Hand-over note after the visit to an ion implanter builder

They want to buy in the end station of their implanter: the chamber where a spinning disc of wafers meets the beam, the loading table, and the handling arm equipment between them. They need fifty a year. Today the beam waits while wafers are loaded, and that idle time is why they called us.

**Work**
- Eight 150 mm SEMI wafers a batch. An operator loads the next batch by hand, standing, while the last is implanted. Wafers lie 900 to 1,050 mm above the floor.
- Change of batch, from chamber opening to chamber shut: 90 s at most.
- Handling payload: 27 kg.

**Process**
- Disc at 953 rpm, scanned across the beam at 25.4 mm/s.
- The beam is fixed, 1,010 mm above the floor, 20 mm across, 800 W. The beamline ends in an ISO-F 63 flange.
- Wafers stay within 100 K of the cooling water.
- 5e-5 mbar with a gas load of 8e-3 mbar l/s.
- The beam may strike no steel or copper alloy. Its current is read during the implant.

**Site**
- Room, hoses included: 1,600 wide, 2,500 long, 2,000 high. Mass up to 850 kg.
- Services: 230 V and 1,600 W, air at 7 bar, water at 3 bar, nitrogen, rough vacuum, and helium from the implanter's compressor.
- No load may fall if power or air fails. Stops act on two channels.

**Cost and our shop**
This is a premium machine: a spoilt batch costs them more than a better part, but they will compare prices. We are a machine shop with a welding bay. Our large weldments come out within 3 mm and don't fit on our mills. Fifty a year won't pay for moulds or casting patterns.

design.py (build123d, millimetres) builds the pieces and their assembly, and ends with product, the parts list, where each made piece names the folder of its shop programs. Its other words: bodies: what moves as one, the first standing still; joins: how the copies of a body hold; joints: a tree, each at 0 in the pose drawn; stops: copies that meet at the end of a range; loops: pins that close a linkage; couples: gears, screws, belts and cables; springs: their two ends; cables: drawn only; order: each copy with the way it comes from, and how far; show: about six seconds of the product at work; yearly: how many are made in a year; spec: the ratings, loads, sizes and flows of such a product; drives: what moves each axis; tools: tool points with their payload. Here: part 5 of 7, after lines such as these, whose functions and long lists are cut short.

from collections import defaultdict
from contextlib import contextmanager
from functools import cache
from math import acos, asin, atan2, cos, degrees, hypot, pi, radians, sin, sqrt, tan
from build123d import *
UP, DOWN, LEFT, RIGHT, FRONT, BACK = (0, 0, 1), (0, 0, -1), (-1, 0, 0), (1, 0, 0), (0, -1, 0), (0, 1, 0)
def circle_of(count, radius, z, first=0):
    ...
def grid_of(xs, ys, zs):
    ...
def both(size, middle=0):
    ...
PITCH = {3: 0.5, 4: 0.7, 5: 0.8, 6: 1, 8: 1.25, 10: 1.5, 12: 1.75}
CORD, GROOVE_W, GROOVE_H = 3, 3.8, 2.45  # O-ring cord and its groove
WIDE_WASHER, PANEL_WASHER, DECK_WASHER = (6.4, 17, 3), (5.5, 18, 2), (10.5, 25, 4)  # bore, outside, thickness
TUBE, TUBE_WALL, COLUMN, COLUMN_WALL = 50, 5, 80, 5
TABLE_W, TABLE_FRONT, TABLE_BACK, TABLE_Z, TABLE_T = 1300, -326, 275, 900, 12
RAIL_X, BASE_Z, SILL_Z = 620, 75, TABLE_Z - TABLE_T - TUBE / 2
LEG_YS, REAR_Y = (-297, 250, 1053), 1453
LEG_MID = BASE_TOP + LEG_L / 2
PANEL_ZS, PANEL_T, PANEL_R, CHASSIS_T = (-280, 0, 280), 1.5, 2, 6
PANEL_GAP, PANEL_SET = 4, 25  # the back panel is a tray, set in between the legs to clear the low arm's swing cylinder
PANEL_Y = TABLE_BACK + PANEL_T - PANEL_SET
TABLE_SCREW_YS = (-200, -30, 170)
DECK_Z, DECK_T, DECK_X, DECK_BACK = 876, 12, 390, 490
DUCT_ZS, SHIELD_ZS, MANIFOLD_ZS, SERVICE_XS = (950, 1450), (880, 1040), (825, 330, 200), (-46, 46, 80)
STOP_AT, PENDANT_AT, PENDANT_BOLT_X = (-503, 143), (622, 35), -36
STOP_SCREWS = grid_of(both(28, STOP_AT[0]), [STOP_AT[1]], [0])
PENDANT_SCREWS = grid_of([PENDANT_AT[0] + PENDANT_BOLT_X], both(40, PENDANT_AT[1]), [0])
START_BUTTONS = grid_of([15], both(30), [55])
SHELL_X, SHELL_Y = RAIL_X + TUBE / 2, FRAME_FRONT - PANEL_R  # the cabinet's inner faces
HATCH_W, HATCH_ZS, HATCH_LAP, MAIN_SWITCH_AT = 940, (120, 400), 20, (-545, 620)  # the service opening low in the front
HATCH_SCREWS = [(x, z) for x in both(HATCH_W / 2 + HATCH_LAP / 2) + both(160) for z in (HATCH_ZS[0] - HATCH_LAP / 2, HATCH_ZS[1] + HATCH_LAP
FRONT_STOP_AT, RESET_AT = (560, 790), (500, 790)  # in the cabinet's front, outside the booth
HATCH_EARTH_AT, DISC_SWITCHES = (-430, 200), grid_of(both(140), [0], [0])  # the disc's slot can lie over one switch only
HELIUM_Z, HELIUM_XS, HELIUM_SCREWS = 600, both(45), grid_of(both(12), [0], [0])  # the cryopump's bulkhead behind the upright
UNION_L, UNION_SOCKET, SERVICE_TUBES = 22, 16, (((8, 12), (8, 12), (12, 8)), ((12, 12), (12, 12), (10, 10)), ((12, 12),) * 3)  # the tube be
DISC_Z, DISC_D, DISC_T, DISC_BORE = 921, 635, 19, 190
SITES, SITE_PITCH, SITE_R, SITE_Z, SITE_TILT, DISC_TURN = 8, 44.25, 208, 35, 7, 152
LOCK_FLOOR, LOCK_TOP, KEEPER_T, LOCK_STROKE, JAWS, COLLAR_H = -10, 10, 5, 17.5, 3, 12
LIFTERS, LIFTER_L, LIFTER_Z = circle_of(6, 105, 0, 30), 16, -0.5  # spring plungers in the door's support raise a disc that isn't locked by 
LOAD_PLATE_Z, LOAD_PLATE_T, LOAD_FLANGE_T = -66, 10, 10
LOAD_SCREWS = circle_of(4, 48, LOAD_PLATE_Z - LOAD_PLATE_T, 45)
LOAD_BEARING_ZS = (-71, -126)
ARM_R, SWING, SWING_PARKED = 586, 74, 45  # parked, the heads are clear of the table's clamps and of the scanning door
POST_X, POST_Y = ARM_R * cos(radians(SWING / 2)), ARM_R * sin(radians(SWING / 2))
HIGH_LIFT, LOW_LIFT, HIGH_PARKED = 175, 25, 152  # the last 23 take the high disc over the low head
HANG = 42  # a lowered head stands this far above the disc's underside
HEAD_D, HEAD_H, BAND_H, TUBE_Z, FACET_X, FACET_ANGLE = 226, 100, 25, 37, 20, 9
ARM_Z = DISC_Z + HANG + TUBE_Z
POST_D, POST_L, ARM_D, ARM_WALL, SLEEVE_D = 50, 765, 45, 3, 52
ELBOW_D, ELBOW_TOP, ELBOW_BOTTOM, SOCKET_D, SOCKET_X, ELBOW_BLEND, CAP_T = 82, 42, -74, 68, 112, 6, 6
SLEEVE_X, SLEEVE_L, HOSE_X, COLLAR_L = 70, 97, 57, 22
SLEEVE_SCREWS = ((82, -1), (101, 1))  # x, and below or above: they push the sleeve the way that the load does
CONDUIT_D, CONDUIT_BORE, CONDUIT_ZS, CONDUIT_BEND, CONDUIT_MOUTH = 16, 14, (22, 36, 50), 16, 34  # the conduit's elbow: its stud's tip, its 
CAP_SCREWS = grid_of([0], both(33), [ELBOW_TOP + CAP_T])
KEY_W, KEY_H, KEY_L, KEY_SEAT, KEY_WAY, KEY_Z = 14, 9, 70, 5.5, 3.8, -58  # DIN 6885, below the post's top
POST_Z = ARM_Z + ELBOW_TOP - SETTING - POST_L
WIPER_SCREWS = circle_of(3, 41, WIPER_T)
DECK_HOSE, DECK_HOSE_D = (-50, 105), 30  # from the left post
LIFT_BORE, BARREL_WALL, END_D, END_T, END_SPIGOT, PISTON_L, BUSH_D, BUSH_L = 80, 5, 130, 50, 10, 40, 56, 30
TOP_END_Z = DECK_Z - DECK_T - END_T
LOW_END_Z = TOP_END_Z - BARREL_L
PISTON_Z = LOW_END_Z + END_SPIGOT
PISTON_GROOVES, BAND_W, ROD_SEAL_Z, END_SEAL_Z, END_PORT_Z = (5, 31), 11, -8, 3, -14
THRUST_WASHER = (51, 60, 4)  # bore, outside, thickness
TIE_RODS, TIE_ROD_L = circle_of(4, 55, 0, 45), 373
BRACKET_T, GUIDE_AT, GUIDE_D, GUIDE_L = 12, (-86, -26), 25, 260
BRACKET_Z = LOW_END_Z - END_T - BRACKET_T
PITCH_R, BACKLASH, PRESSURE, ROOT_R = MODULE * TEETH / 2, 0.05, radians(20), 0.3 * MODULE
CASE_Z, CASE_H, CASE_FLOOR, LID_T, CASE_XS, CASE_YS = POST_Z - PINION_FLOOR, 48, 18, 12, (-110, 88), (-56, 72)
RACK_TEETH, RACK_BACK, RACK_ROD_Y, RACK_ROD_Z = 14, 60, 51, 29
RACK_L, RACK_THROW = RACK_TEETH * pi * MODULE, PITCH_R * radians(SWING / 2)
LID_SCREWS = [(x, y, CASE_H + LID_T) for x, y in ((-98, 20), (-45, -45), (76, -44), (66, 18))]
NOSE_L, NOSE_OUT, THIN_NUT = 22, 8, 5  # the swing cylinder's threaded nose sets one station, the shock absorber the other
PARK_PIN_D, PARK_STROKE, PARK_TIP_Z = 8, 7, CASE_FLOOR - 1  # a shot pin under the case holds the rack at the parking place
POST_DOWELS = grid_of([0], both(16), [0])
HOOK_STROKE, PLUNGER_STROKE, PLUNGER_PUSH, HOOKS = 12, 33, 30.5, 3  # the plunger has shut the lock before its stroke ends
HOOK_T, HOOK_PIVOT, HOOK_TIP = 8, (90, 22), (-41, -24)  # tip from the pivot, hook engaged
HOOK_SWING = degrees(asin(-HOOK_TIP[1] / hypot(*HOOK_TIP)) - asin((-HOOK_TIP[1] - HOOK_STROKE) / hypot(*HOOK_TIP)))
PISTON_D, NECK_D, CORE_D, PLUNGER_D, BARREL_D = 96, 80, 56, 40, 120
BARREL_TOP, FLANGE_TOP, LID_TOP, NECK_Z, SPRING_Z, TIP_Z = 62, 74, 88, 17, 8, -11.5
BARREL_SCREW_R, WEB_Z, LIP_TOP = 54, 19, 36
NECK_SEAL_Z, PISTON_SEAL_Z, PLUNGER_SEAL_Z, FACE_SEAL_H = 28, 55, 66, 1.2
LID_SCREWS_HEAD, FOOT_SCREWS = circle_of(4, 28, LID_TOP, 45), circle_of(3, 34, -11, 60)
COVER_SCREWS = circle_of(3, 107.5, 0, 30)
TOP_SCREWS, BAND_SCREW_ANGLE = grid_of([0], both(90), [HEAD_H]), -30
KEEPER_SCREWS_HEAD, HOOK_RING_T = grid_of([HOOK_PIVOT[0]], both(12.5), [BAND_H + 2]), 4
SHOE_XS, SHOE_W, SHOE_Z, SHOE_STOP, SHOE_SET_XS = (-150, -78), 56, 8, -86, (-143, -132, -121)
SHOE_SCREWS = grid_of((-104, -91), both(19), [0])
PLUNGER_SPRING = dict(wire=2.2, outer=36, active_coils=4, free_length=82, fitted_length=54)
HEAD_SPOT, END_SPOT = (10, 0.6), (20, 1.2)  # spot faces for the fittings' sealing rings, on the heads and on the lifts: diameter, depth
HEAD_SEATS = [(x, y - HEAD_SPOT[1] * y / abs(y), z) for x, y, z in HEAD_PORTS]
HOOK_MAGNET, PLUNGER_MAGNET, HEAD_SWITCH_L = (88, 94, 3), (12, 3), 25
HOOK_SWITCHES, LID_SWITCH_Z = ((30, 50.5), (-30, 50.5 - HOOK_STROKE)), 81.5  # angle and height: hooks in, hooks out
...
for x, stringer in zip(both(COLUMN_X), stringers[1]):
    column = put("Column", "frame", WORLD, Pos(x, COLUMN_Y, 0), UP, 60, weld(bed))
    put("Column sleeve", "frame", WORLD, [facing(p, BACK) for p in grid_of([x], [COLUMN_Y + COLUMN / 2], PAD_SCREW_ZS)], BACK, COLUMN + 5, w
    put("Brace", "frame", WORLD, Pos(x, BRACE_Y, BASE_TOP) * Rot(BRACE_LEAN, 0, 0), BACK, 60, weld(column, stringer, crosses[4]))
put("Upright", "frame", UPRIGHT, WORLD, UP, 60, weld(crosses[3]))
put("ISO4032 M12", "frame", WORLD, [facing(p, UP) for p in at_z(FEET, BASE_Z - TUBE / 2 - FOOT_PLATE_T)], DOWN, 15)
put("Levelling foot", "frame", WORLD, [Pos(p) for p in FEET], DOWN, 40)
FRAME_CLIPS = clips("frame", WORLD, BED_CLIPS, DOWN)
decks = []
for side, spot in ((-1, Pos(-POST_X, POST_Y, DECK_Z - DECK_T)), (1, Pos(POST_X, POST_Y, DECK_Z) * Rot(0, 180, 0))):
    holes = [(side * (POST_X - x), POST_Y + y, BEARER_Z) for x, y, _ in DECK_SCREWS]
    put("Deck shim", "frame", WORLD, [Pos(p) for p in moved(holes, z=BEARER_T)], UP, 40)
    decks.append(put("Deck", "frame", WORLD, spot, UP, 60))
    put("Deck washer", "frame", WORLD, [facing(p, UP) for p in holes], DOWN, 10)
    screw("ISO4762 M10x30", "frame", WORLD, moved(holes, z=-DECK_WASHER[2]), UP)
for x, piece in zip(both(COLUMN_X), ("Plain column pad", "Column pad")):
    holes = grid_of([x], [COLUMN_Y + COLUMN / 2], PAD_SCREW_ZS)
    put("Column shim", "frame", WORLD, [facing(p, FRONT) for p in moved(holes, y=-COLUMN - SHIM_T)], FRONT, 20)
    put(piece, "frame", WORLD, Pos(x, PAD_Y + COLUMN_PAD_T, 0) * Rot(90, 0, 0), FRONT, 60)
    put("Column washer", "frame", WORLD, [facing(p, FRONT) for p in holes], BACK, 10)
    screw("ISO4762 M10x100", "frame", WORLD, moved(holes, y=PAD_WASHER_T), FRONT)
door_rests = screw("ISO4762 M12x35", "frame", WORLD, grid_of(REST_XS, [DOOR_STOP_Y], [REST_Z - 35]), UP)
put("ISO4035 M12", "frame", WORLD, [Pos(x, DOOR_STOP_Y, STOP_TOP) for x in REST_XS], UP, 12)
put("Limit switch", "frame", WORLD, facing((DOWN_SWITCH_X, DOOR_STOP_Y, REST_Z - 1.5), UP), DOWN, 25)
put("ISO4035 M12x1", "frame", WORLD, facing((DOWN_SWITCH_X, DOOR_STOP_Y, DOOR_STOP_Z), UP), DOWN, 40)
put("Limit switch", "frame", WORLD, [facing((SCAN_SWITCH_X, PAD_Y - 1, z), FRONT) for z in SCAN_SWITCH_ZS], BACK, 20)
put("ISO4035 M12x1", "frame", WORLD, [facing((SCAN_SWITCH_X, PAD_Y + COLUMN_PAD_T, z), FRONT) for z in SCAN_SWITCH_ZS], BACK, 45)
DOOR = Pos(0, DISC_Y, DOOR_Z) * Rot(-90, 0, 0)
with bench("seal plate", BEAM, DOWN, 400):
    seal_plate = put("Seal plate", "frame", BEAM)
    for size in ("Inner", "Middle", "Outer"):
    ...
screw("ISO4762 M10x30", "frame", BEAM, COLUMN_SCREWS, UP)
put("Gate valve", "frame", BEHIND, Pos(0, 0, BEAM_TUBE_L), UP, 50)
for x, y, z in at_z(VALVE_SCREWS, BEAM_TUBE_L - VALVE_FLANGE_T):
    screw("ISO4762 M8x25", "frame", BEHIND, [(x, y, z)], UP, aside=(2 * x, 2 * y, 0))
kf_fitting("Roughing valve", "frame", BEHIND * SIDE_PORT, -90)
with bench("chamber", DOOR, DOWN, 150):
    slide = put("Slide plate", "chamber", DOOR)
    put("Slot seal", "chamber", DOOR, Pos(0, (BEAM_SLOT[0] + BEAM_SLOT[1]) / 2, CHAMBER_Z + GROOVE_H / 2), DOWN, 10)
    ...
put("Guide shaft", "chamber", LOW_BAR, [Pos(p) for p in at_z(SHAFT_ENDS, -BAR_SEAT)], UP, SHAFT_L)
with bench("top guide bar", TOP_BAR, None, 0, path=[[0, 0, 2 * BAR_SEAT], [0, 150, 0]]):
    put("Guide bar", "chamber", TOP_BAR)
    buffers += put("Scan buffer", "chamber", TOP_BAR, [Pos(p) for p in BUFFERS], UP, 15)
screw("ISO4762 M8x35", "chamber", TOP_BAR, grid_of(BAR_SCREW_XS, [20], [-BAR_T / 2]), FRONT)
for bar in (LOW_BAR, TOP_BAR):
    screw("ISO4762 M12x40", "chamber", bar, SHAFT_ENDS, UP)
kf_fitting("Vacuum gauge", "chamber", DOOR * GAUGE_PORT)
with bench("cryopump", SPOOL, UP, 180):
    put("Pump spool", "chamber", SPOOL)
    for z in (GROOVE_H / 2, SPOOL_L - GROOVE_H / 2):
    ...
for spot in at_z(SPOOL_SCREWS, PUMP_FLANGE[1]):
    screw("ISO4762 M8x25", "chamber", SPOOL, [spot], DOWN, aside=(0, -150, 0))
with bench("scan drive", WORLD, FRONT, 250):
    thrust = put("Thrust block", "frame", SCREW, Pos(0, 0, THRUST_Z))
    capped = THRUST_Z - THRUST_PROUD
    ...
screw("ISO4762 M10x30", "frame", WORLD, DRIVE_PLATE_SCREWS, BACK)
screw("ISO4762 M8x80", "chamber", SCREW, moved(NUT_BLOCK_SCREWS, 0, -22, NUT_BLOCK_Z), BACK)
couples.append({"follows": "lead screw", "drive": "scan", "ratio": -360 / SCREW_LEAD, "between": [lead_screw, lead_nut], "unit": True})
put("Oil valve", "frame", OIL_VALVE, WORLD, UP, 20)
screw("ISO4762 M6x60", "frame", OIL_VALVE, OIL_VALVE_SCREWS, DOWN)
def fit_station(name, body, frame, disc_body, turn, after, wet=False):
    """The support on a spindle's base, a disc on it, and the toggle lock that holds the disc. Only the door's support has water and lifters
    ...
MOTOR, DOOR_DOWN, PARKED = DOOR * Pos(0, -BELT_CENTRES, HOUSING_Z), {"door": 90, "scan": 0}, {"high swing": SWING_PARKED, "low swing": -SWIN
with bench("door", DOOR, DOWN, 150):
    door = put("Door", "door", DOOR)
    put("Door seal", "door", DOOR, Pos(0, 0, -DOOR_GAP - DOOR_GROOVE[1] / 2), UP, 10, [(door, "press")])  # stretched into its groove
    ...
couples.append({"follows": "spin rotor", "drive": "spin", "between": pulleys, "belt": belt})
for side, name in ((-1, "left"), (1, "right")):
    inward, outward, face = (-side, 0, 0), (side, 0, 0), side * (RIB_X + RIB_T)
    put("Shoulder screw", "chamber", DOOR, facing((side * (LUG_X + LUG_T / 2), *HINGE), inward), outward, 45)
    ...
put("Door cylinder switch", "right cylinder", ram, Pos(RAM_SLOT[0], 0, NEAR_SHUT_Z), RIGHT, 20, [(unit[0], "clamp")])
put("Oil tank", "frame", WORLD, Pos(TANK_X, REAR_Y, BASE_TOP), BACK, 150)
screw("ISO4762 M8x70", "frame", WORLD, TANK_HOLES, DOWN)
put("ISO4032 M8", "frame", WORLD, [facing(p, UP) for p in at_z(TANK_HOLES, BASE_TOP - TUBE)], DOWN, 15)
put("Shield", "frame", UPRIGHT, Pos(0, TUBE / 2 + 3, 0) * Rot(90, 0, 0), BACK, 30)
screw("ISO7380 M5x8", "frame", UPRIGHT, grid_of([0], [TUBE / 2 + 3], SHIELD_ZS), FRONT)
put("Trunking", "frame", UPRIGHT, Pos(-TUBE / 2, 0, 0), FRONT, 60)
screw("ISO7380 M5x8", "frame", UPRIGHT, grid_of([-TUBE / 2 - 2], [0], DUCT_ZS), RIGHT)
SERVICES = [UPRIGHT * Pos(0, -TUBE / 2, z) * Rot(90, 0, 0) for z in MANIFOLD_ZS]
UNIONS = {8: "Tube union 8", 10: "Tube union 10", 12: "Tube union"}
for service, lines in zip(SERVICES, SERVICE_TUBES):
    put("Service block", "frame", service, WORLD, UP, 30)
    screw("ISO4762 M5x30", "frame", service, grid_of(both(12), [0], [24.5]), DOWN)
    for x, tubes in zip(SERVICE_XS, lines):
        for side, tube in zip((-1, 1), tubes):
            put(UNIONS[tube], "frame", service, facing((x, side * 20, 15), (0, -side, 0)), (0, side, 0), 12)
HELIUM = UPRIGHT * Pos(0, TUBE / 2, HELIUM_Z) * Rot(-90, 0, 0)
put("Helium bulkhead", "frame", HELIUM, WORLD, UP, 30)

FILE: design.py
screw("ISO4762 M5x20", "frame", HELIUM, at_z(HELIUM_SCREWS, 14), DOWN)

# ---- electrical chassis
WALL = Rot(90, 0, 0)
CHASSIS, BOARD = Pos(0, CHASSIS_Y + CHASSIS_T, LEG_MID) * WALL, Pos(BOARD_AT[0], CHASSIS_Y, BOARD_AT[1]) * WALL
put("Chassis", "frame", CHASSIS, WORLD, UP, 100)
panel_screws(16, CHASSIS, grid_of(both(RAIL_X), PANEL_ZS, [CHASSIS_T]), DOWN)
earths["chassis"] = earth("frame", WORLD, (EARTH_AT[0], CHASSIS_Y, EARTH_AT[1]), BACK, 8)
for name, (xs, z, *_) in UNITS.items():
    put(name, "frame", WORLD, [Pos(x, CHASSIS_Y, z) * WALL for x in xs], FRONT, 30)
    screw("ISO7380 M4x8", "frame", WORLD, [(x, CHASSIS_Y - 3, z) for x, z in unit_screws(name)], BACK)
put("Standoff", "frame", BOARD, [Pos(p) for p in BOARD_HOLES], UP, 10)
put("Driver board", "frame", BOARD, Pos(0, 0, STANDOFF_L), UP, 20)
screw("ISO7380 M3x6", "frame", BOARD, at_z(BOARD_HOLES, STANDOFF_L + BOARD_T), DOWN)
REAR = Pos(0, PANEL_Y, LEG_MID) * WALL
panel = put("Back panel", "frame", REAR, path=[[0, 60, 0], [-1300, 0, 0]])
panel_screws(10, REAR, grid_of(both(RAIL_X), PANEL_ZS, [-PANEL_SET]), UP)

# ---- loading spindle, table and the disc on it
TABLE = Pos(0, 0, DISC_Z)
put("Spindle shim", "frame", TABLE, [Pos(p) for p in at_z(LOAD_SCREWS, LOAD_PLATE_Z)], UP, 40)
with bench("loading spindle", TABLE, UP, 100):
    housing = put("Loading housing", "frame", TABLE)
    race = bearing("Bearing 6205", "frame", "loading spindle", TABLE, LOAD_BEARING_ZS[0], UP, 22, housing)
    with bench("loading shaft", TABLE, UP, 75):
        shaft = put("Loading shaft", "loading spindle", TABLE, to=[(race, "press")])
        put("Support base", "loading spindle", TABLE, WORLD, UP, 30, weld(shaft))  # TIG
    put("Bearing spacer", "loading spindle", TABLE, WORLD, DOWN, 60)
    joins.append([bearing("Bearing 6205", "frame", "loading spindle", TABLE, LOAD_BEARING_ZS[1], DOWN, 18), shaft, "press"])
    put("End washer", "loading spindle", TABLE, Pos(0, 0, LOAD_BEARING_ZS[1]), DOWN, 10)
    screw("ISO4762 M8x20", "loading spindle", TABLE, [(0, 0, LOAD_BEARING_ZS[1] - 4)], UP)
put("Wide washer", "frame", TABLE, [facing(p, UP) for p in LOAD_SCREWS], DOWN, 10)
screw("ISO4762 M6x30", "frame", TABLE, moved(LOAD_SCREWS, z=-WIDE_WASHER[2]), UP)
earths["frame"] = earth("frame", TABLE * Pos(0, 0, LOAD_PLATE_Z - LOAD_PLATE_T), FRAME_EARTH, UP, 10)
STOP, PENDANT = Pos(*STOP_AT, TABLE_Z), Pos(*PENDANT_AT, TABLE_Z)
with bench("table top", WORLD, UP, 60):
    put("Table top", "frame", WORLD, Pos(0, 0, TABLE_Z - TABLE_T))
    earths["table"] = earth("frame", Pos(0, 0, TABLE_Z - TABLE_T), TABLE_EARTH, UP, 8)
    put("Limit switch", "frame", WORLD, [facing(p, UP) for p in at_z(DISC_SWITCHES, DISC_Z - 2)], DOWN, 35)
    put("ISO4035 M12x1", "frame", WORLD, [facing(p, UP) for p in at_z(DISC_SWITCHES, TABLE_Z - TABLE_T)], DOWN, 30)
    put("Stop base", "frame", STOP, WORLD, UP, 10)
    put("Stop lid", "frame", STOP, WORLD, UP, 15)
    put("Stop mushroom", "frame", STOP, WORLD, UP, 25)
    put("Start station", "frame", PENDANT, WORLD, UP, 10)
    put("Start button", "frame", PENDANT, [Pos(p) for p in START_BUTTONS], UP, 20)
    screw("ISO4762 M4x20", "frame", WORLD, at_z(STOP_SCREWS + PENDANT_SCREWS, TABLE_Z - TABLE_T), UP)
for side in (-1, 1):
    seats = [facing((side * RAIL_X, y, SILL_Z - TUBE / 2), UP) for y in TABLE_SCREW_YS]
    for piece, z in (("Panel washer", 0), ("DIN137 M5", PANEL_WASHER[2]), ("ISO4762 M5x60", PANEL_WASHER[2] + 0.5)):
        put(piece, "frame", WORLD, [seat * Pos(0, 0, z) for seat in seats], path=[[0, 0, -65], [side * 80, 0, 0]])
fit_station("table lock", "loading spindle", TABLE, "table disc", DISC_TURN, PARKED)
joint("loading spindle", "hinge", "frame", "loading spindle", TABLE, (0, 0, LOAD_PLATE_Z), UP)

def fit_lift(name, unit, lifted, lift, angle):
    """Lift cylinder and swing actuator under a deck. unit: about the post, +x toward the middle; angle: the arm's, in it."""
    carriage, arm, rack_body, pin_body = f"{name} carriage", f"{name} arm", f"{name} rack", f"{name} park pin"
    post_at, case_at = unit * Pos(0, 0, lifted) * Rot(0, 0, angle), unit * Pos(0, 0, CASE_Z + lifted)
    ends, washers = [], []

    def fit_end(frame, travel):
        with bench(f"{name} cylinder end {len(ends) + 1}", frame, DOWN, travel):
            ends.append(put("Cylinder end", "frame", frame))
            put("Post bush", "frame", frame, Pos(0, 0, -END_T), DOWN, 32, [(ends[-1], "press")])
            washers.append(put("Thrust washer", "frame", frame, Pos(0, 0, END_SPIGOT - THRUST_WASHER[2]), UP, 10, [(ends[-1], "press")]))
            seal("50x3", "frame", frame, ROD_SEAL_Z + GROOVE_W / 2, tight_in=ends[-1])
            seal("75x3", "frame", frame, END_SEAL_Z + GROOVE_W / 2)
            put("Speed valve", "frame", frame, facing((END_D / 2 - END_SPOT[1], 0, END_PORT_Z), LEFT) * Rot(0, 0, 90 if len(ends) == 1 else -90), RIGHT, 12)

    with bench(f"{name} lift cylinder", unit, DOWN, lifted + 185):
        post = put("Post", arm, post_at, Pos(0, 0, POST_Z))
        pin("ISO2338 8x20", arm, post_at, at_z(POST_DOWELS, POST_Z + 12), UP, post)
        with bench(f"{name} piston", unit, UP, 440):
            plunger = put(f"{name.title()} piston", arm, post_at, Pos(0, 0, PISTON_Z))
            for z in PISTON_GROOVES:
                seal("50x3", arm, post_at, PISTON_Z + z + GROOVE_W / 2, tight_in=plunger)
                seal("75x3", arm, post_at, PISTON_Z + z + GROOVE_W / 2)
        pin("ISO2338 10x70", arm, post_at, [(35, 0, PISTON_Z + PISTON_L / 2)], RIGHT, post, 80)
        put("Magnet band", arm, post_at, Pos(0, 0, PISTON_Z + (PISTON_L - BAND_W) / 2 + 0.1), in_place="wound")
        put("Lift barrel", "frame", unit, Pos(0, 0, LOW_END_Z), UP, 620)
        switches = put("Lift switch", "frame", unit, [Pos(*TIE_RODS[0][:2], PISTON_Z + PISTON_L / 2 + z) * Rot(0, 0, 45) for z in sorted({0, lifted, lift})], RIGHT, 40)
        fit_end(unit * Pos(0, 0, TOP_END_Z) * Rot(180, 0, 0), 400)
        fit_end(unit * Pos(0, 0, LOW_END_Z), 330)
        with bench(f"{name} guide", unit, DOWN, 270):
            put("Guide bracket", "frame", unit, Pos(0, 0, BRACKET_Z))
            put("Guide rod", "frame", unit, Pos(*GUIDE_AT, BRACKET_Z), DOWN, 15)
            put("End washer", "frame", unit, Pos(*GUIDE_AT, BRACKET_Z + BRACKET_T + 4), UP, 10)
            screw("ISO4762 M8x20", "frame", unit, [(*GUIDE_AT, BRACKET_Z + BRACKET_T + 4)], DOWN)
    rods = put(f"ROD M8x{TIE_ROD_L}", "frame", unit, [Pos(p) for p in at_z(TIE_RODS, DECK_Z)], DOWN, TIE_ROD_L)
    put("ISO7089 M8", "frame", unit, [Pos(p) for p in at_z(TIE_RODS, BRACKET_Z - 1.6)], DOWN, 20)
    put("ISO7040 M8", "frame", unit, [facing(p, UP) for p in at_z(TIE_RODS, BRACKET_Z - 1.6)], DOWN, 20)
    joins.extend([switch, rods[0], "clamp"] for switch in switches)
    put("Wiper", "frame", unit, Pos(0, 0, DECK_Z), UP, lifted + 170)
    put("Wiper flange", "frame", unit, Pos(0, 0, DECK_Z), UP, lifted + 170)
    screw("ISO10642 M5x16", "frame", unit, moved(WIPER_SCREWS, z=DECK_Z), DOWN)
    rack_at = case_at * Pos(-PITCH_R * radians(angle), 0, 0)
    nose = facing((CASE_XS[1] + NOSE_OUT, RACK_ROD_Y, RACK_ROD_Z), LEFT)
    with bench(f"{name} swing actuator", unit, None, 0, path=[[0, 0, -lifted - 75], [0, 300, 0]]):
        case = put("Swing case", carriage, case_at)
        put("Pinion bush", carriage, case_at, Pos(0, 0, CASE_FLOOR), UP, 45, [(case, "press")])
        put("Guide bush", carriage, case_at, Pos(*GUIDE_AT, CASE_H - 40), UP, 42, [(case, "press")])
        pinion = put("Pinion", arm, post_at, Pos(0, 0, CASE_Z), UP, 50)
        toothed = put("High rack" if name == "high" else "Rack", rack_body, rack_at, WORLD, UP, 35)
        park_cylinder, park_pin = pair(("Park cylinder", "Park pin"), (carriage, pin_body), case_at, [Pos(0, RACK_ROD_Y, 0)] * 2, DOWN, 25)
        with bench(f"{name} swing cylinder", unit, RIGHT, 100):
            rod_at = rack_at * facing((RACK_L / 2, RACK_ROD_Y, RACK_ROD_Z), LEFT)
            cylinder = pair(("Swing cylinder", "Swing rod"), (carriage, rack_body), WORLD, (case_at * nose, rod_at), None, 0)
            put("Barrel nut", carriage, case_at * nose, Pos(0, 0, -NOSE_OUT), DOWN, 100)
        piston_zs = [60 - PITCH_R * radians(angle - turn * angle / abs(angle)) for turn in (0, SWING_PARKED, SWING)]  # at the table, parked, at the door
        for z in sorted(piston_zs):
            put("Swing switch", carriage, case_at, nose * Pos(0, 0, z) * Rot(0, 0, 90), RIGHT, 110, [(cylinder[0], "clamp")])
        put("Shock absorber", carriage, case_at, facing((-RACK_L / 2 - RACK_THROW, RACK_ROD_Y, RACK_ROD_Z), RIGHT), LEFT, 45)
        put("ISO4035 M12x1", carriage, case_at, facing((CASE_XS[0], RACK_ROD_Y, RACK_ROD_Z), RIGHT), LEFT, 30)
        with bench(f"{name} swing lid", unit, UP, 20):
            lid = put("Swing lid", carriage, case_at, Pos(0, 0, CASE_H))
            put("Pinion bush", carriage, case_at, Pos(0, 0, CASE_H) * Rot(180, 0, 0), DOWN, 15, [(lid, "press")])
        screw("ISO4762 M6x16", carriage, case_at, moved(LID_SCREWS, z=-6), DOWN)
    screw("ISO4762 M10x25", arm, post_at, [(0, 0, CASE_Z + 3)], UP)
    put("Post key", arm, post_at, Pos(KEY_SEAT - POST_D / 2, 0, POST_Z + POST_L + KEY_Z) * Rot(0, 0, 180), LEFT, 10)
    put("Height shim", arm, post_at, Pos(0, 0, POST_Z + POST_L), UP, 10)
    joint(f"{name} lift", "slide", "frame", carriage, unit, (*GUIDE_AT, CASE_Z + lifted + 28), UP, [-lifted, lift - lifted],
          **({"after": {"high swing": SWING, **DOOR_DOWN}} if name == "high" else {}))
    stop(f"{name} lift", -lifted, plunger, washers[1])
    stop(f"{name} lift", lift - lifted, plunger, washers[0])
    joint(f"{name} swing", "hinge", carriage, arm, case_at, (0, 0, CASE_H), UP, sorted((0, -2 * angle)))
    joint(rack_body, "slide", carriage, rack_body, case_at, (0, RACK_ROD_Y, RACK_ROD_Z), LEFT)
    couples.append({"follows": rack_body, "drive": f"{name} swing", "ratio": radians(PITCH_R), "between": [toothed, pinion]})
    drive(f"{name} lift", (ends[1], plunger), 1530, 2140, 150 if name == "high" else 50)  # 80 bore round a 50 rod, at 5 and 7 bar; bushes and seals take 360 N of it
    drive(f"{name} swing", cylinder, 29, 35, 20)  # 40 bore at 7 bar on a 40 mm pitch radius; bushes and seals take 15 N m of it
    joint(pin_body, "slide", carriage, pin_body, case_at, (0, RACK_ROD_Y, 0), UP, [0, PARK_STROKE], after={f"{name} swing": PARKED[f"{name} swing"]})
    for end in (0, PARK_STROKE):
        stop(pin_body, end, park_pin, park_cylinder)
    drive(pin_body, (park_cylinder, park_pin), 25, 80, 70)  # its spring shoots it; 16 bore round the pin at 7 bar draws it back
    return post_at * Pos(0, 0, ARM_Z)


def fit_head(name, body, head):
    hooks_body, plunger_body = f"{name} hook piston", f"{name} plunger"
    base = put("Head base", body, head)
    with bench(f"{name} pistons", head, UP, 30):
        barrel = put("Hook barrel", body, head)
        seal("80x3", body, head, NECK_SEAL_Z + GROOVE_W / 2, tight_in=barrel)
        seal("97x1.5", body, head, BARREL_TOP - FACE_SEAL_H / 2)
        with bench(f"{name} hook piston", head, UP, 50):
            piston_copy = put("Hook piston", hooks_body, head)
            put("Ring magnet", hooks_body, head, Pos(0, 0, HOOK_SWITCHES[0][1] - HOOK_MAGNET[2] / 2), DOWN, 40, [(piston_copy, "glue")])  # epoxy
            seal("91x3", hooks_body, head, PISTON_SEAL_Z + GROOVE_W / 2)
            seal("56x3", hooks_body, head, PISTON_SEAL_Z - 4 + GROOVE_W / 2, tight_in=piston_copy)
        core = put("Plunger barrel", body, head, WORLD, UP, 65)
        screw("ISO4762 M5x16", body, head, circle_of(6, BARREL_SCREW_R, FLANGE_TOP - 5.5), DOWN)
        spring = put("Plunger spring", body, head, Pos(0, 0, SPRING_Z), UP, 70)
        with bench(f"{name} plunger", head, UP, 90):
            plunger = put("Plunger", plunger_body, head)
            put("MAGNET {}x{}".format(*PLUNGER_MAGNET), plunger_body, head, Pos(0, 0, FLANGE_TOP + FACE_SEAL_H - PLUNGER_MAGNET[1] - 0.1), UP, 10, [(plunger, "glue")])  # epoxy
            seal("35x3", plunger_body, head, PLUNGER_SEAL_Z + GROOVE_W / 2)
        seal("42.5x1.5", body, head, FLANGE_TOP + FACE_SEAL_H / 2)
        lid = put("Plunger lid", body, head, WORLD, UP, 10)
        screw("ISO4762 M4x16", body, head, moved(LID_SCREWS_HEAD, z=-4), DOWN)
        for port in HEAD_SEATS:
            side = 1 if port[1] > 0 else -1
            put("Tube elbow M5", body, head, facing(port, (0, -side, 0)) * Rot(0, 0, 180), (0, side, 0), 8)
        for angle, z, nose in (*[(*spot, BARREL_D / 2 - 6) for spot in HOOK_SWITCHES], (0, LID_SWITCH_Z, 13)):  # hooks in, hooks out, plunger home
            put("Head switch", body, head * Rot(0, 0, angle), facing((nose, 0, z), LEFT), RIGHT, HEAD_SWITCH_L)
    screw("ISO10642 M5x16", body, head, circle_of(6, BARREL_SCREW_R, WEB_Z), UP)
    put("Hook ring", hooks_body, head, Pos(0, 0, NECK_Z - HOOK_RING_T), DOWN, 35)
    for number, angle in enumerate(thirds(HOOKS), 1):
        way, hook_body, (x, z) = head * Rot(0, 0, angle), f"{name} hook {number}", HOOK_PIVOT
        pivot = Pos(x, 0, z) * Rot(90, 0, 0) * Rot(0, 0, -HOOK_SWING)
        put("Hook", hook_body, way, pivot, DOWN, 35)
        put("ISO2338 6x20", body, way, facing((x, 10, z), BACK), path=[heading(way, (0, 14.5, 0)), [0, 0, 70]])
        put("Pin keeper", body, way, Pos(0, 0, BAND_H), UP, 15)
        screw("ISO7380 M4x16", body, way, KEEPER_SCREWS_HEAD, DOWN)
        joint(hook_body, "hinge", body, hook_body, way, (x, 0, z), FRONT)
        loops.append({"between": [hooks_body, hook_body], "type": "slot", "at": point(way * pivot, (*HOOK_TIP, 0)), "axis": heading(way, FRONT), "along": heading(way, RIGHT)})
    put("Release foot", hooks_body, head, WORLD, DOWN, 35)
    screw("ISO4762 M4x20", hooks_body, head, moved(FOOT_SCREWS, z=16), UP)
    put("Arm shoe", body, head, WORLD, UP, 20)
    screw("ISO10642 M5x16", body, head, SHOE_SCREWS, UP)
    put("Head cover", body, head, WORLD, UP, 70)
    screw("ISO4762 M4x20", body, head, moved(COVER_SCREWS, z=12), UP)
    screw("ISO10642 M3x8", body, head, TOP_SCREWS, DOWN)
    screw("ISO4026 M6x6", body, head * Rot(0, 0, BAND_SCREW_ANGLE), [(HEAD_D / 2 - 0.5, 0, BAND_H / 2)], LEFT)
    away = {"after": {"high swing": SWING}} if name == "high" else {}
    joint(f"{name} hooks", "slide", body, hooks_body, head, (0, 0, LIP_TOP), DOWN, [0, HOOK_STROKE], **away)
    stop(f"{name} hooks", 0, piston_copy, core)
    stop(f"{name} hooks", HOOK_STROKE, piston_copy, barrel)
    joint(plunger_body, "slide", body, plunger_body, head, (0, 0, SPRING_Z), DOWN, [0, PLUNGER_STROKE], **away)
    stop(plunger_body, 0, plunger, lid)
    stop(plunger_body, PLUNGER_STROKE, plunger, core)
    springs.append({"copy": spring, "from": [body, point(head, (0, 0, SPRING_Z))], "to": [plunger_body, point(head, (0, 0, SPRING_Z + PLUNGER_SPRING["fitted_length"]))]})
    drive(f"{name} hooks", (barrel, piston_copy), 750, 1600, 50)  # at 3.4 bar, up and down
    drive(plunger_body, (core, plunger), 310, 380, 100)  # 40 bore at 3.4 bar, less the spring
    return base


def fit_arm(name, elbow):
    body, head = f"{name} arm", elbow * Pos(ARM_R, 0, -TUBE_Z)
    along = Rot(0, 90, 0)
    with bench(body, elbow, UP, 125):
        base = fit_head(name, body, head)
        tube = put("Arm tube", body, elbow, Pos(SLEEVE_X, 0, 0) * along, LEFT, 70)
        screw("ISO4026 M6x6", body, head, grid_of(SHOE_SET_XS, [0], [TUBE_Z - ARM_D / 2 - 6]), UP)
        put("Arm sleeve", body, elbow, Pos(SLEEVE_X, 0, 0) * along, LEFT, 100, [(tube, "glue")])  # retaining compound
        put("Reach collar", body, elbow, Pos(SOCKET_X, 0, 0) * along, LEFT, 70)
        screw("ISO4026 M6x6", body, elbow, [(SOCKET_X + 13, 0, 0.02 - SLEEVE_D / 2 - 6)], UP)
        put("Elbow", body, elbow, WORLD, LEFT, 50)
        put("Conduit elbow", body, elbow, Pos(HOSE_X, 0, 0) * Rot(0, 0, 0 if name == "high" else 180), UP, 30)
        for x, side in SLEEVE_SCREWS:
            screw("ISO4026 M8x8", body, elbow, [(x, 0, side * (SLEEVE_D / 2 + 8 - 0.02))], (0, 0, -side))
        put("Elbow cap", body, elbow, Pos(0, 0, ELBOW_TOP), UP, 10)
        screw("ISO7380 M6x20", body, elbow, CAP_SCREWS, DOWN)
    screw("ISO4762 M10x25", body, elbow, [(0, 0, ELBOW_TOP + CAP_T)], DOWN)
    return head, base


# ---- the two arms
LIFTS = {"low": (Pos(POST_X, POST_Y, 0) * Rot(0, 0, 180), LOW_LIFT, LOW_LIFT, SWING / 2), "high": (Pos(-POST_X, POST_Y, 0), HIGH_PARKED, HIGH_LIFT, -SWING / 2)}
ELBOWS = {name: fit_lift(name, *lift) for name, lift in LIFTS.items()}
HEADS = {name: fit_arm(name, elbow) for name, elbow in ELBOWS.items()}

HEADS_APART = {**DOOR_DOWN, "high lift": HIGH_LIFT - HIGH_PARKED, "low lift": -LOW_LIFT}
for disc, spindle, lock, frame, post, clear_of in (("table disc", "loading spindle", "table lock", TABLE, (POST_X, POST_Y, 0), {"high swing": SWING, "low swing": -SWING}),
                                                   ("chamber disc", "spindle", "door lock", DOOR, (-POST_X, -POST_Y, 0), {})):
    joint(disc, "turn-slide", spindle, disc, frame, post, UP, {"slide": [0, HIGH_LIFT], "turn": [-SWING, 0]}, comes_out=True, lifts_off=True,
          after={**HEADS_APART, **clear_of, lock: LOCK_STROKE, f"{disc}.slide": HANG + HEAD_H + 1})

# ---- cabinet
earths["back panel"] = panel_earth(REAR * Pos(PANEL_EARTH_AT[0], PANEL_EARTH_AT[1] - LEG_MID, 0), panel)
put("Grommet", "frame", REAR, [Pos(x, GROMMET_Z - LEG_MID, 0) for x in GROMMET_XS], in_place="opened")  # folded in
for deck, x in zip(decks, both(POST_X - DECK_HOSE[0])):
    put("Deck grommet", "frame", WORLD, Pos(x, POST_Y + DECK_HOSE[1], DECK_Z), UP, 18, [(deck, "press")])
for name, x in SOCKET_XS.items():
    hole = REAR * Pos(x, GROMMET_Z - LEG_MID, 0)
    put(name, "frame", hole, Rot(180, 0, 0), path=[[0, 80, 0], [-300, 0, 0]])
    put("ISO7380 M4x8", "frame", hole, [facing((x, 0, PANEL_T), DOWN) for x in both(28)], path=[[0, -80, 0], [-300, 0, 0]])
FRONT_FACE = Pos(0, SHELL_Y - PANEL_T, 0) * WALL  # x and y are x and the height; z points out
with bench("cabinet shell", WORLD, FRONT, 620):
    shell = put("Cabinet shell", "frame", WORLD, Pos(0, 0, LEG_MID))
    earths["shell"] = panel_earth(FRONT_FACE * facing((*PANEL_EARTH_AT, 0), UP), shell)
    put("CLINCH M5", "frame", FRONT_FACE, [facing(p, UP) for p in at_z(HATCH_SCREWS, -PANEL_T)], DOWN, 10, [(shell, "press")])
    put("Main switch", "frame", FRONT_FACE, Pos(MAIN_SWITCH_AT), UP, 20)
    put("Main switch block", "frame", FRONT_FACE, Pos(MAIN_SWITCH_AT), DOWN, 20)
    for button, contacts, spot in (("Front stop button", "Stop contacts", FRONT_STOP_AT), ("Reset button", "Reset contact", RESET_AT)):
        put(button, "frame", FRONT_FACE, Pos(spot), UP, 20)
        put(contacts, "frame", FRONT_FACE, Pos(spot), DOWN, 20)
for side in (-1, 1):
    panel_screws(10, WORLD, grid_of([side * (SHELL_X + PANEL_T)], LEG_YS[:2], [LEG_MID + z for z in PANEL_ZS]), (-side, 0, 0))
with bench("hatch", WORLD, FRONT, 40):
    hatch = put("Hatch", "frame", FRONT_FACE)
    earths["hatch"] = panel_earth(FRONT_FACE * facing((*HATCH_EARTH_AT, PANEL_T), UP), hatch)
screw("ISO7380 M5x8", "frame", FRONT_FACE, at_z(HATCH_SCREWS, PANEL_T), DOWN)


def made(name, material, finish, **more):
    return {name: {"folder": name.lower().replace(" ", "_"), "material": material, "finish": finish, **more}}


def bought(name, what, finish, material, grams=None, **more):
    return {name: {"bought": what, "finish": finish, "material": material, **({"grams": grams} if grams else {}), **more}}


def thread(male, d, z_from, z_to, at=((0, 0),), pitch=None):
    return [{"male": male, "d": d, "pitch": pitch or PITCH[d], "from": [p[0], p[1], z_from], "to": [p[0], p[1], z_to]} for p in at]


STEEL, ALLOY, STAINLESS, BRONZE, SHAFTING = "mild steel S235", "aluminium 6061-T6", "stainless steel 303", "phosphor bronze", "hardened shaft steel"
WHITE, BLACK = "#f0eee6 paint", "#1d1d1f paint"

MADE = {
    (STEEL, WHITE): ("Base rail", "Sill", "Cross rail", "Rear rail", "Stringer", "Brace", "Leg", "Cabinet leg", "Column", "Column sleeve", "Column pad", "Plain column pad", "Door stop",
                     "Upright", "Foot plate", "Bed plate", "Deck bearer", "Deck", "Spindle plate"),
    ("steel DC01", WHITE): ("Cabinet shell", "Back panel", "Hatch"),
    (STEEL, "#4a4a48 paint"): ("Shield",),
    (STEEL, "#38383a paint"): ("Arm tube",),
    (STEEL, "zinc steel"): ("Guide bracket", "End washer", "Cylinder foot", "Switch bracket", "Thrust cap"),
    (ALLOY, WHITE): ("Table top",),
    (ALLOY, BLACK): ("Elbow", "Elbow cap", "Arm shoe", "Head cover", "Wiper flange", "Faraday housing", "Faraday lid", "Belt plate"),
    (ALLOY, "aluminium"): ("Chassis", "Service block", "Disc", "Pedestal", "Clamp", "Support", "Loading housing", "Cylinder end", "Lift barrel", "High piston", "Low piston", "Swing case", "Swing lid",
                           "Head base", "Hook barrel", "Plunger barrel", "Plunger lid", "Hook piston", "Door", "Port cover", "Striker", "Left hinge arm", "Right hinge arm", "Faraday cup", "Suppressor",
                           "Spindle housing", "Pillar", "Chamber", "Slide plate", "Hinge lug", "Guide bar", "Bearing block", "Seal plate", "Beam tube", "Nut block", "Drive plate", "Thrust block", "Motor shelf",
                           "Centring pin", "Clamp pin", "Pump spool", "Channel lid", "Loading support"),
    (STAINLESS, "stainless steel"): ("Locking ring", "Lifting ring", "Clamp rest", "Lock collar", "Arm sleeve", "Plunger", "Bearing spacer"),
    ("stainless steel 304", "stainless steel"): ("Keeper", "Link", "Hook", "Pin keeper", "Hook ring", "Union stay", "Water tube", "Support base", "Loading shaft", "Spindle", "Lug shim"),
    ("spring steel", "steel"): ("Jaw spring", "Plunger spring"),
    (BRONZE, "bronze"): ("Post bush", "Guide bush", "Hinge bush", "Pinion bush", "Reach collar", "Jaw", "Release foot"),
    (SHAFTING, "chrome"): ("Post", "Guide shaft", "Guide rod"),
    ("steel C45", "steel"): ("Pinion", "Rack", "High rack"),
    ("silicone", "#a8402f rubber"): ("Pad",),
    ("silicone", "#8c8f90 rubber"): ("Cooling ring", "Loading ring"),
    ("HDPE", "white plastic"): ("Inner wear ring", "Middle wear ring", "Outer wear ring"),
    ("acetal (POM)", "white plastic"): ("Thrust washer",),
    ("PA12", "#2a2826 plastic"): ("Belt cover",),
    ("FR4", "green"): ("Driver board",),
}
NBR, PALM, START = "rubber NBR", "emergency stop palm button, 2 break contacts, 230 V 6 A", "two-button station 24 V, start and hold"
SPIN_MOTOR, STEPPER, LEAD_SCREW = "DC servo motor with tachometer, 120 V 7 A 750 W, 2.5 N m", "stepper motor NEMA 42, 12 N m, 6 A", "lead screw 25 x 5 with flanged bronze nut"
UNION, RAM, SWING_CYLINDER = "dual-flow rotary union for water, M16 x 1.5", "air-oil cylinder ISO 15552 63 x 290, cushioned, with eye ends and hose-burst valve", "air cylinder 40 x 52, cushioned, with flow restrictors"
ROTARY_SEAL, MAIN_SWITCH = "hollow-shaft magnetic-fluid vacuum seal 40 x 80 with its own sleeve of 17-4PH", "two-pole main switch 230 V 25 A, lockable, 22.5 hole"
PARK_CYLINDER = "locking pin cylinder 16 x 7, M16 x 1.5, hardened pin 8, shot by its spring and drawn back by air, with position switch 24 V"
FRONT_STOP, RESET = "emergency stop button 40, latching, 22.5 hole, 2 break contacts, 24 V", "push button, 22.5 hole, 1 make contact, 24 V"
pieces = {
    **{k: v for (material, finish), names in MADE.items() for name in names for k, v in made(name, material, finish).items()},
    **standards,
    **{k: v for size, grams in (("7203", 65), ("7206", 200), ("7207", 290)) for part in ("inner", "outer")
       for k, v in bought(f"Bearing {size} {part} ring", f"angular contact ball bearing {size}", "steel", "bearing steel 100Cr6", grams / 2).items()},
    "Bearing 6205 inner ring": {"bought": "BEARING 6205"},
    "Bearing 6205 outer ring": {"bought": "BEARING 6205"},
    **bought("Levelling foot", "levelling foot 70, M12", "zinc steel", STEEL, 220, threads=thread(True, 12, 22, 60)),
    **{k: v for size in ("Inner", "Middle", "Outer") for k, v in bought(f"{size} seal cord", f"O-ring, nitrile 50 Shore A, 5.33 cord, {size.lower()} slide seal", "black rubber", NBR).items()},
    **bought("Door seal", "O-ring 665x7, nitrile 50 Shore A", "black rubber", NBR),
    **bought("Slot seal", "O-ring 187x3, nitrile", "black rubber", NBR),
    **bought("Housing seal", "O-ring 244x3, nitrile", "black rubber", NBR),
    **bought("Lid seal", "O-ring 214x3, nitrile", "black rubber", NBR),
    **bought("Wiper", "rod wiper 50 x 60 x 5", "black rubber", NBR),
    **bought("Magnet band", "piston guide band with magnet strip, 80 bore", "black plastic", "TPE", 15),
    **bought("Linear bearing", "linear ball bearing LM40UU", "steel", "bearing steel 100Cr6", 590),
    **bought("Electron source", "electron flood filament on an M20 feedthrough, 12 V 60 W", "stainless steel", STAINLESS, 250, threads=thread(True, 20, -19, 0, pitch=1.5)),
    **bought("Gate valve", "gate valve DN 63 ISO-F with air actuator and position switch, shut by its spring", "aluminium", ALLOY, 4500, threads=thread(False, 8, 0, 14, VALVE_SCREWS) + thread(False, 8, 90, 76, VALVE_SCREWS)),
    **bought("Roughing valve", "vacuum angle valve ISO-KF 40 with air actuator, shut by its spring", "stainless steel", STAINLESS, 1600),
    **bought("Vacuum gauge", "full-range vacuum gauge ISO-KF 40 with two set points, 24 V", "stainless steel", STAINLESS, 950),
    **bought("Centring ring", "centring ring ISO-KF 40", "stainless steel", STAINLESS),
    **bought("Bulkhead clamp", "half of a bulkhead clamp ISO-KF 40", "aluminium", ALLOY),
    **bought("Pump gate", "gate valve DN 100 ISO-F with air actuator and position switch, shut by its spring", "aluminium", ALLOY, 4500,
             threads=thread(False, 8, 0, 16, PUMP_SCREWS) + thread(False, 8, PUMP_GATE_T, PUMP_GATE_T - 16, PUMP_SCREWS)),
    **bought("Cryopump", "cryopump DN 100 ISO-F with relief valve, 1,000 l/s of water vapour, 350 l/s of air", "stainless steel", STAINLESS, 9500),
    **bought("Helium bulkhead", "bulkhead with two self-sealing helium couplings and the cold head's socket", "aluminium", ALLOY, 700),
    **bought("Bearing strip", "slideway strip of bronze-filled PTFE 12 x 4, cut 540 long with rounded corners", "#5a4a38 plastic", "PTFE", 80),
    **bought("Beam aperture", "beam aperture 24 of purified graphite", "#303032 plastic", "graphite", 30),
    **bought("Vent valve", "solenoid vent valve M10 x 1 for 8 tube, 24 V 1.5 W, shut without current", "stainless steel", STAINLESS, 110, threads=thread(True, 10, -8, 0, pitch=1)),
    **bought("Gap sensor", "eddy-current gap switch on an M10 x 1 vacuum fitting, switch point taught to 1.5 mm, repeats to 0.05, 24 V", "brass", "brass C360", 45, threads=thread(True, 10, -8, 0, pitch=1)),
    **bought("Index sensor", "eddy-current gap switch with a short probe on an M10 x 1 vacuum fitting, switch point 1.5 mm, 24 V", "brass", "brass C360", 42, threads=thread(True, 10, -8, 0, pitch=1)),
    **bought("Earthing brush", "sprung silver-graphite shaft earthing brush in an M10 x 1 holder", "brass", "brass C360", 35, threads=thread(True, 10, -8, 0, pitch=1)),
    **bought("Tube elbow M10", "vacuum compression elbow M10 x 1 for 12 tube", "brass", "brass C360", 45, threads=thread(True, 10, -8, 0, pitch=1)),
    **{k: v for tube, name in UNIONS.items()
       for k, v in bought(name, f"straight push-in fitting M12 x 1.5 for {tube} tube, with sealing ring", "brass", "brass C360", 3 * tube, threads=thread(True, 12, -8, 0, pitch=1.5)).items()},
    **bought("Blanking plug", "vacuum blanking plug M10 x 1", "brass", "brass C360", 30, threads=thread(True, 10, -8, 0, pitch=1)),
    **bought("Conduit elbow", "swivel elbow M20 x 1.5 for a 16 conduit", "black plastic", "PA6", 20, threads=thread(True, 20, *CONDUIT_ZS[:2], pitch=1.5)),
    **bought("Head switch", "magnetic proximity switch M5 with locking patch, 24 V", "chrome", "brass C360", 3, threads=thread(True, 5, 0, HEAD_SWITCH_L - 2)),
    **bought("Ring magnet", "plastic-bonded piston magnet 88 x 94 x 3", "black plastic", "PA12", 9),
    **bought("Link bush", "dry plain bush of PEEK for vacuum, 4 x 5.5 x 6, bore 4.05 to 4.08 once pressed in", "black plastic", "PEEK", 0.1),
    **bought("Collar bush", "dry plain bush of PEEK for vacuum, 12 x 14 x 9, bore 12.05 to 12.09 once pressed in", "black plastic", "PEEK", 0.5),
    **bought("Preload spring", "nested wave spring for a 62 bearing seat, 6.5 free, 800 N at 4", "steel", "spring steel", 12),
    **bought("Wide washer", "thick washer DIN 7349 M6", "stainless steel", STAINLESS),
    **bought("Deck washer", "thick washer DIN 7349 M10", "stainless steel", STAINLESS),
    **bought("Panel washer", "wide washer DIN 440 M5", "stainless steel", STAINLESS),
    **bought("Column washer", "square plate washer 50 x 50 x 6, M10", "zinc steel", STEEL),
    **bought("Column shim", "stack of slotted alignment shims 50 x 50, 4 high", "stainless steel", "stainless steel 304"),
    **bought("Deck shim", "stack of shim washers 11 x 28, 4 high", "stainless steel", "stainless steel 304"),
    **bought("Spindle shim", "stack of shim washers 6.4 x 18, 4 high", "stainless steel", "stainless steel 304"),
    **bought("Lock spring", "stack of 6 stainless disc springs 12 x 6.2 x 0.5, 5.1 free, 195 N at 4.2", "stainless steel", "stainless spring steel 301", 2),
    **bought("Ring spacer", "spacer sleeve 4.2 x 6 x 18", "stainless steel", STAINLESS),
    **bought("Disc lifter", "spring plunger M8 x 16 with locking patch, stroke 2, 38 to 73 N", "stainless steel", STAINLESS, 4, threads=thread(True, 8, LIFTER_Z - LIFTER_L, LIFTER_Z)),
    **bought("Scan buffer", "rubber buffer 25 x 10 on a steel plate, M6", "black rubber", NBR, 14, threads=thread(True, 6, -10, 0)),
    **bought("Buffer post", "hexagon stand-off M6 x 40, male and female", "zinc steel", STEEL, threads=thread(True, 6, -10, 0) + thread(False, 6, BUFFER_POST_L, BUFFER_POST_L - 12)),
    **bought("Height shim", "stack of shim rings DIN 988 35 x 45, 2 high", "steel", "spring steel"),
    **bought("Cable clip", "rubber-lined cable clamp 19, M6", "zinc steel", "steel DC01", 14),
    **bought("Speed valve", "pilot-operated check valve with one-way flow control, elbow M10 x 1 for 6 tube, with sealing ring", "brass", "brass C360", 70, threads=thread(True, 10, -8, 0, pitch=1)),
    **bought("Tube elbow M5", "push-in elbow M5 for 4 tube, with sealing ring", "brass", "brass C360", 6, threads=thread(True, 5, -4, 0)),
    **bought("Door switch", "side-sensing fail-safe inductive switch M30, PL e, two self-tested outputs, 24 V", "black plastic", "PBT-GF30", 140, threads=thread(True, 30, 0, 14, pitch=1.5)),
    **bought("Limit switch", "inductive proximity switch M12, 24 V, 4 mm on any metal", "chrome", "brass C360", 25, threads=thread(True, 12, 0, 45, pitch=1)),
    **bought("Barrel nut", "thin nut M30 x 1.5", "chrome", "brass C360", threads=thread(False, 30, 0, THIN_NUT, pitch=1.5)),
    **bought("Lift switch", "reed switch with tie rod clip, 24 V", "black plastic", "PA6", 10),
    **bought("Swing switch", "reed switch with band clip, 24 V", "black plastic", "PA6", 10),
    **bought("Door cylinder switch", "reed switch with clamp screw, for a 6 mm slot, 24 V", "black plastic", "PA6", 2),
    **bought("Lead screw", LEAD_SCREW, "steel", "steel C45", 1200, threads=thread(True, 17, THRUST_Z - 12, THRUST_Z, pitch=1)),
    **bought("Lead nut", LEAD_SCREW, "bronze", BRONZE, 520),
    **bought("Lock nut KMK3", "shaft nut KMK 3 with locking insert", "steel", "steel C45", threads=thread(False, 17, 0, 10, pitch=1)),
    **bought("Lock nut KMK5", "shaft nut KMK 5 with locking insert", "steel", "steel C45", threads=thread(False, 25, 0, 9, pitch=1.5)),
    **bought("Coupling", "set-screw bellows coupling 19 to 14, 20 N m", "aluminium", ALLOY, 130,
             threads=[{"male": False, "d": 8, "pitch": PITCH[8], "from": [20, 0, z], "to": [bore, 0, z]} for bore, z in zip((9.5, 7), COUPLING_SCREW_ZS)]),
    **bought("Stepper", STEPPER, "black paint", STEEL, 6400),
    **bought("Stepper rotor", STEPPER, "steel", STEEL, 2000),
    **bought("Spin motor", SPIN_MOTOR, "#5f86b0 paint", STEEL, 7500, threads=thread(False, 6, 0, 15, circle_of(4, 45, 0, 45))),
    **bought("Spin rotor", SPIN_MOTOR, "steel", STEEL, 3500),
    **bought("Motor pulley", "timing pulley T5, 24 teeth", "aluminium", ALLOY, threads=[{"male": False, "d": 5, "pitch": PITCH[5], "from": [18, 0, BELT_W / 2 + 2], "to": [7, 0, BELT_W / 2 + 2]}]),
    **bought("Spindle pulley", "timing pulley T5, 60 teeth", "aluminium", ALLOY),
    **bought("Belt", "timing belt T5-525, 16 wide", "black rubber", "rubber CR"),
    **bought("Pulley key", "parallel key DIN 6885 A 8 x 7 x 25", "steel", "steel C45"),
    **bought("Post key", "parallel key DIN 6885 A 14 x 9 x 70", "steel", "steel C45"),
    **bought("Rotary seal", ROTARY_SEAL, "stainless steel", STAINLESS, 750),
    **bought("Seal sleeve", ROTARY_SEAL, "stainless steel", "stainless steel 17-4PH", 200),
    **bought("Union body", UNION, "brass", "brass C360", 650, threads=thread(False, 4, 0, -9, UNION_SCREWS)),
    **bought("Union rotor", UNION, "stainless steel", STAINLESS, 130, threads=thread(True, 16, 0, 12, pitch=1.5) + thread(False, 8, -8, -18, pitch=0.75)),
    **bought("Short insulator", "ceramic stand-off 12 x 16, M4", "white", "ceramic", 8, threads=thread(True, 4, -6, 0) + thread(False, 4, SUPPRESSOR_GAP, SUPPRESSOR_GAP - 9)),
    **bought("Long insulator", "ceramic stand-off 12 x 50, M4", "white", "ceramic", 20, threads=thread(True, 4, -6, 0) + thread(False, 4, CUP_POST_L, CUP_POST_L - 9)),
    **bought("Cup screw M4x12", "cap screw ISO 4762 M4 x 12 of aluminium, with locking patch", "aluminium", ALLOY, threads=thread(True, 4, -12, 0)),
    **bought("Feedthrough", "coaxial vacuum feedthrough M10 x 1", "chrome", STAINLESS, 20, threads=thread(True, 10, -12, 0, pitch=1)),
    **{k: v for name, length in (("Shoulder screw", 20), ("Long shoulder screw", 25))
       for k, v in bought(name, f"shoulder screw ISO 7379 16 x {length}, M12, with locking patch", "blackened steel", "alloy steel 42CrMo4", threads=thread(True, 12, -18, 0)).items()},
    **bought("Door cylinder", RAM, "black paint", STEEL, 5600),
    **bought("Door rod", RAM, "chrome", "steel C45", 1900),
    **bought("Swing cylinder", SWING_CYLINDER, "aluminium", ALLOY, 480, threads=thread(True, 30, -NOSE_L, 0, pitch=1.5)),
    **bought("Swing rod", SWING_CYLINDER, "chrome", "steel C45", 200, threads=thread(True, 10, -15, 0)),
    **bought("Park cylinder", PARK_CYLINDER, "zinc steel", "steel C45", 110, threads=thread(True, 16, 0, CASE_FLOOR - 0.5, pitch=1.5)),
    **bought("Park pin", PARK_CYLINDER, "steel", "steel C45", 25),
    **bought("Shock absorber", "adjustable shock absorber with stop collar, M12 x 1", "blackened steel", "steel C45", 45, threads=thread(True, 12, 4, 58, pitch=1)),
    **bought("Clamp spring", "torsion spring, 0.8 wire, 0.03 N m preload", "stainless steel", "stainless spring steel 301", 1.5, flexible=True),
    **bought("Oil tank", "air-oil tank 100 x 665, 16 bar", "#9a9a96 paint", ALLOY, 5500),
    **bought("Oil valve", "air-oil valve unit, 24 V: stop valve, shut without current; pressure-compensated flow both ways, 13.5 l/min and by a second valve 3.4", "#9a9a96 paint", ALLOY, 1500),
    **bought("Main switch", MAIN_SWITCH, "#c62a22 plastic", "PA6", 60, threads=thread(True, 22, -14, 0, pitch=1)),
    **bought("Main switch block", MAIN_SWITCH, "black plastic", "PA6", 140, threads=thread(False, 22, -PANEL_T, -PANEL_T - 14, pitch=1)),
    **bought("Front stop button", FRONT_STOP, "#c62a22 plastic", "PA6", 40, threads=thread(True, 22, -14, 0, pitch=1)),
    **bought("Stop contacts", FRONT_STOP, "black plastic", "PA6", 40, threads=thread(False, 22, -PANEL_T, -PANEL_T - 14, pitch=1)),
    **bought("Reset button", RESET, "#2f5fa8 plastic", "PA6", 20, threads=thread(True, 22, -14, 0, pitch=1)),
    **bought("Reset contact", RESET, "black plastic", "PA6", 30, threads=thread(False, 22, -PANEL_T, -PANEL_T - 14, pitch=1)),
    **bought("Safety controller", "two-channel safety controller PL e, 24 V, with standstill monitor, monitored reset, and instant and delayed outputs", "#e0c020 plastic", "PA6", 600),
    **bought("Trunking", "cable trunking 40 x 40", "#e4e2d8 plastic", "PVC"),
    **bought("Circuit breaker", "two-pole circuit breaker 230 V 16 A with residual current trip", "grey plastic", "PA6", 350),
    **bought("Earth bar", "earth bar with eight terminals", "brass", "brass C360", 200),
    **bought("Power supply", "power supply 230 V to 24 V, 10 A, fused", "aluminium", ALLOY, 1100),
    **bought("Safety contactor", "safety contactor 230 V 16 A with mirror contact, 24 V coil", "grey plastic", "PA6", 450),
    **bought("Servo amplifier", "DC servo amplifier 230 V, 120 V 12 A peak, with braking resistor", "black paint", ALLOY, 2200),
    **bought("Stepper driver", "stepper driver 230 V, 8 A, with two-channel safe torque off, PL e", "black paint", ALLOY, 1400),
    **bought("Valve manifold", "manifold of 16 solenoid valves, 24 V 1.5 W a coil, with regulators for 5, 3.4, 3.3 and 1 bar", "aluminium", ALLOY, 3700),
    **bought("Pressure switch", "air pressure switch for 4 tube, set to 5.8 bar, contact open below it, 24 V", "black plastic", "PA6", 90),
    **bought("Standoff", "hexagon stand-off M3 x 8, male and female", "brass", "brass C360", threads=thread(True, 3, -5, 0) + thread(False, 3, STANDOFF_L, STANDOFF_L - 6)),
    **bought("Earth lug", "earth lug M5 with toothed lock washer", "tin", "brass C260"),
    **bought("Grommet", "grommet 70", "black rubber", NBR),
    **bought("Deck grommet", "push-in rubber bush for a 30 hole", "black rubber", NBR),
    **{k: v for name, what in zip(SOCKET_XS, ("mains inlet socket 230 V 16 A", "round socket with 85 signal pins and 2 coaxial contacts"))
       for k, v in bought(name, what, "#55584f paint", ALLOY, 180, threads=thread(False, 4, 0, 6, grid_of(both(28), [0], [0]))).items()},
    **bought("Stop base", PALM, "#2b2d2e plastic", "PC", 150, threads=thread(False, 4, 0, 10, grid_of(both(28), [0], [0]))),
    **bought("Stop lid", PALM, "#e0a51c plastic", "PC", 90),
    **bought("Stop mushroom", PALM, "#c62a22 plastic", "PC", 80),
    **bought("Start station", START, "#d8d4ca plastic", "ABS", 250, threads=thread(False, 4, 0, 10, grid_of([PENDANT_BOLT_X], both(40), [0]))),
    **bought("Start button", START, "black plastic", "PA6", 20),
}
pieces["Water tube"]["threads"] = thread(True, 8, UNION_Z - 1, UNION_Z + 9, pitch=0.75)
pieces["Deck"]["threads"] = thread(False, 8, 0, DECK_T, TIE_RODS)
for name in ("Faraday housing", "Faraday lid"):  # vacuum walls: coated outside only
    pieces[name]["inside"] = "aluminium"


def via(body, frame, p, way=None):
    return [body, point(frame, p), way and heading(frame, way)]


def fixed(x, y, z, way=None):
    return via("frame", WORLD, (x, y, z), way)


def cable(d, finish, *stations):
    """A lead or hose through the stations; where no way is given it follows its neighbours."""
    spots = [Vector(s[1]) for s in stations]
    ways = [((b - a).normalized() + (c - b).normalized()).normalized() for a, b, c in zip(spots, spots[1:], spots[2:])]
    through = [[body, p, list(way or [round(v, 3) for v in ways[k - 1]])] for k, (body, p, way) in enumerate(stations)]
    cables.append({"d": d, "finish": finish, "through": through})


def terminal(unit, x=0, z=0, copy=0):
    xs, middle, _, _, depth = UNITS[unit]
    return fixed(xs[copy] + x, CHASSIS_Y - depth, middle + z, FRONT)


def valve(number, port=0):
    return terminal("Valve manifold", 24 * (number - 8.5), 14 * port)


def pad(name):
    return via("frame", BOARD, (*BOARD_PLUGS[name], STANDOFF_L + BOARD_T + 7), UP)


def into(station):
    """The same station for a lead that arrives there."""
    return [*station[:2], [-v for v in station[2]]]


def bow(start, end):
    """Between two stations that both face the front."""
    (x0, y0, z0), (x1, y1, z1) = start[1], end[1]
    return [start, fixed((x0 + x1) / 2, min(y0, y1) - min(hypot(x1 - x0, z1 - z0) / 2, 130), (z0 + z1) / 2, heading(WORLD, Vector(x1 - x0, 0, z1 - z0).normalized())), into(end)]


def socket_pin(name, k):
    return fixed(SOCKET_XS[name] + 9 * cos(2 * pi * k / 5), PANEL_Y - 20, GROMMET_Z + 9 * sin(2 * pi * k / 5), FRONT)


def lug(name):
    body, seat = earths[name]
    return via(body, seat, (6, 0, LUG_WASHER), (-0.6, 0, -0.8))


def leaving(start, grommet):
    """From a terminal through the next free place in a grommet of the back panel."""
    x, _, z = free_places[grommet].pop()
    return [*bow(start, fixed(x, TABLE_BACK - 100, z, FRONT)), fixed(x, TABLE_BACK + 40, z, BACK)]


def mouth(body, location, size):
    """Into an elbow fitting."""
    return via(body, location, (1.4 * size, 0, size), LEFT)


def union_mouth(service, line, side, way):
    return via("frame", SERVICES[service], (SERVICE_XS[line], side * (20 + UNION_L), 15), (0, way, 0))


def on_door(x, y, z, way=None):
    return via("door", DOOR, (x, y, z), way)


def to_door(side, lane):
    """From the clip on the bed in a bow that takes up the scan, to the clip on the slide, over the hinge's axis, and to the clip on the door."""
    dx, dz, _ = LANES[side][lane]
    bed, slide, door = (point(seats[side > 0], (CLIP_LOOP[0] + dx, 0, CLIP_LOOP[2] + dz)) for seats in (FRAME_CLIPS, CHAMBER_CLIPS, HINGED_CLIPS))
    return [fixed(bed[0], 960, 135, BACK), fixed(*bed, BACK), fixed(side * (290 + dx), 1290 - dz, 400, UP), via("chamber", WORLD, slide, UP),
            via("chamber", WORLD, (side * (178 + dx), HINGE_Y + 25 - dz, HINGE_Z + 20)), via("door", WORLD, door, UP)]

cables, free_places = [], [grid_of([x + 10.5 * k - 15.75 for k in range(4)], [0], [GROMMET_Z + 10.5 * k - 15.75 for k in range(4)]) for x in GROMMET_XS]
LANES = {1: circle_of(3, 5, 0), -1: [*circle_of(7, 6, 0), (0, 0, 0)]}  # in a clip's loop: power and water on the right, signals and earths on the left
CONDUIT_LANES = grid_of(both(2.1), both(2.1), [0])  # three air tubes and the head's switch lead
PALE, BLUE, GREY, DARK, EARTH = "#e6e2d0 plastic", "#3f6fb0 plastic", "grey plastic", "black rubber", "#9bb030 plastic"
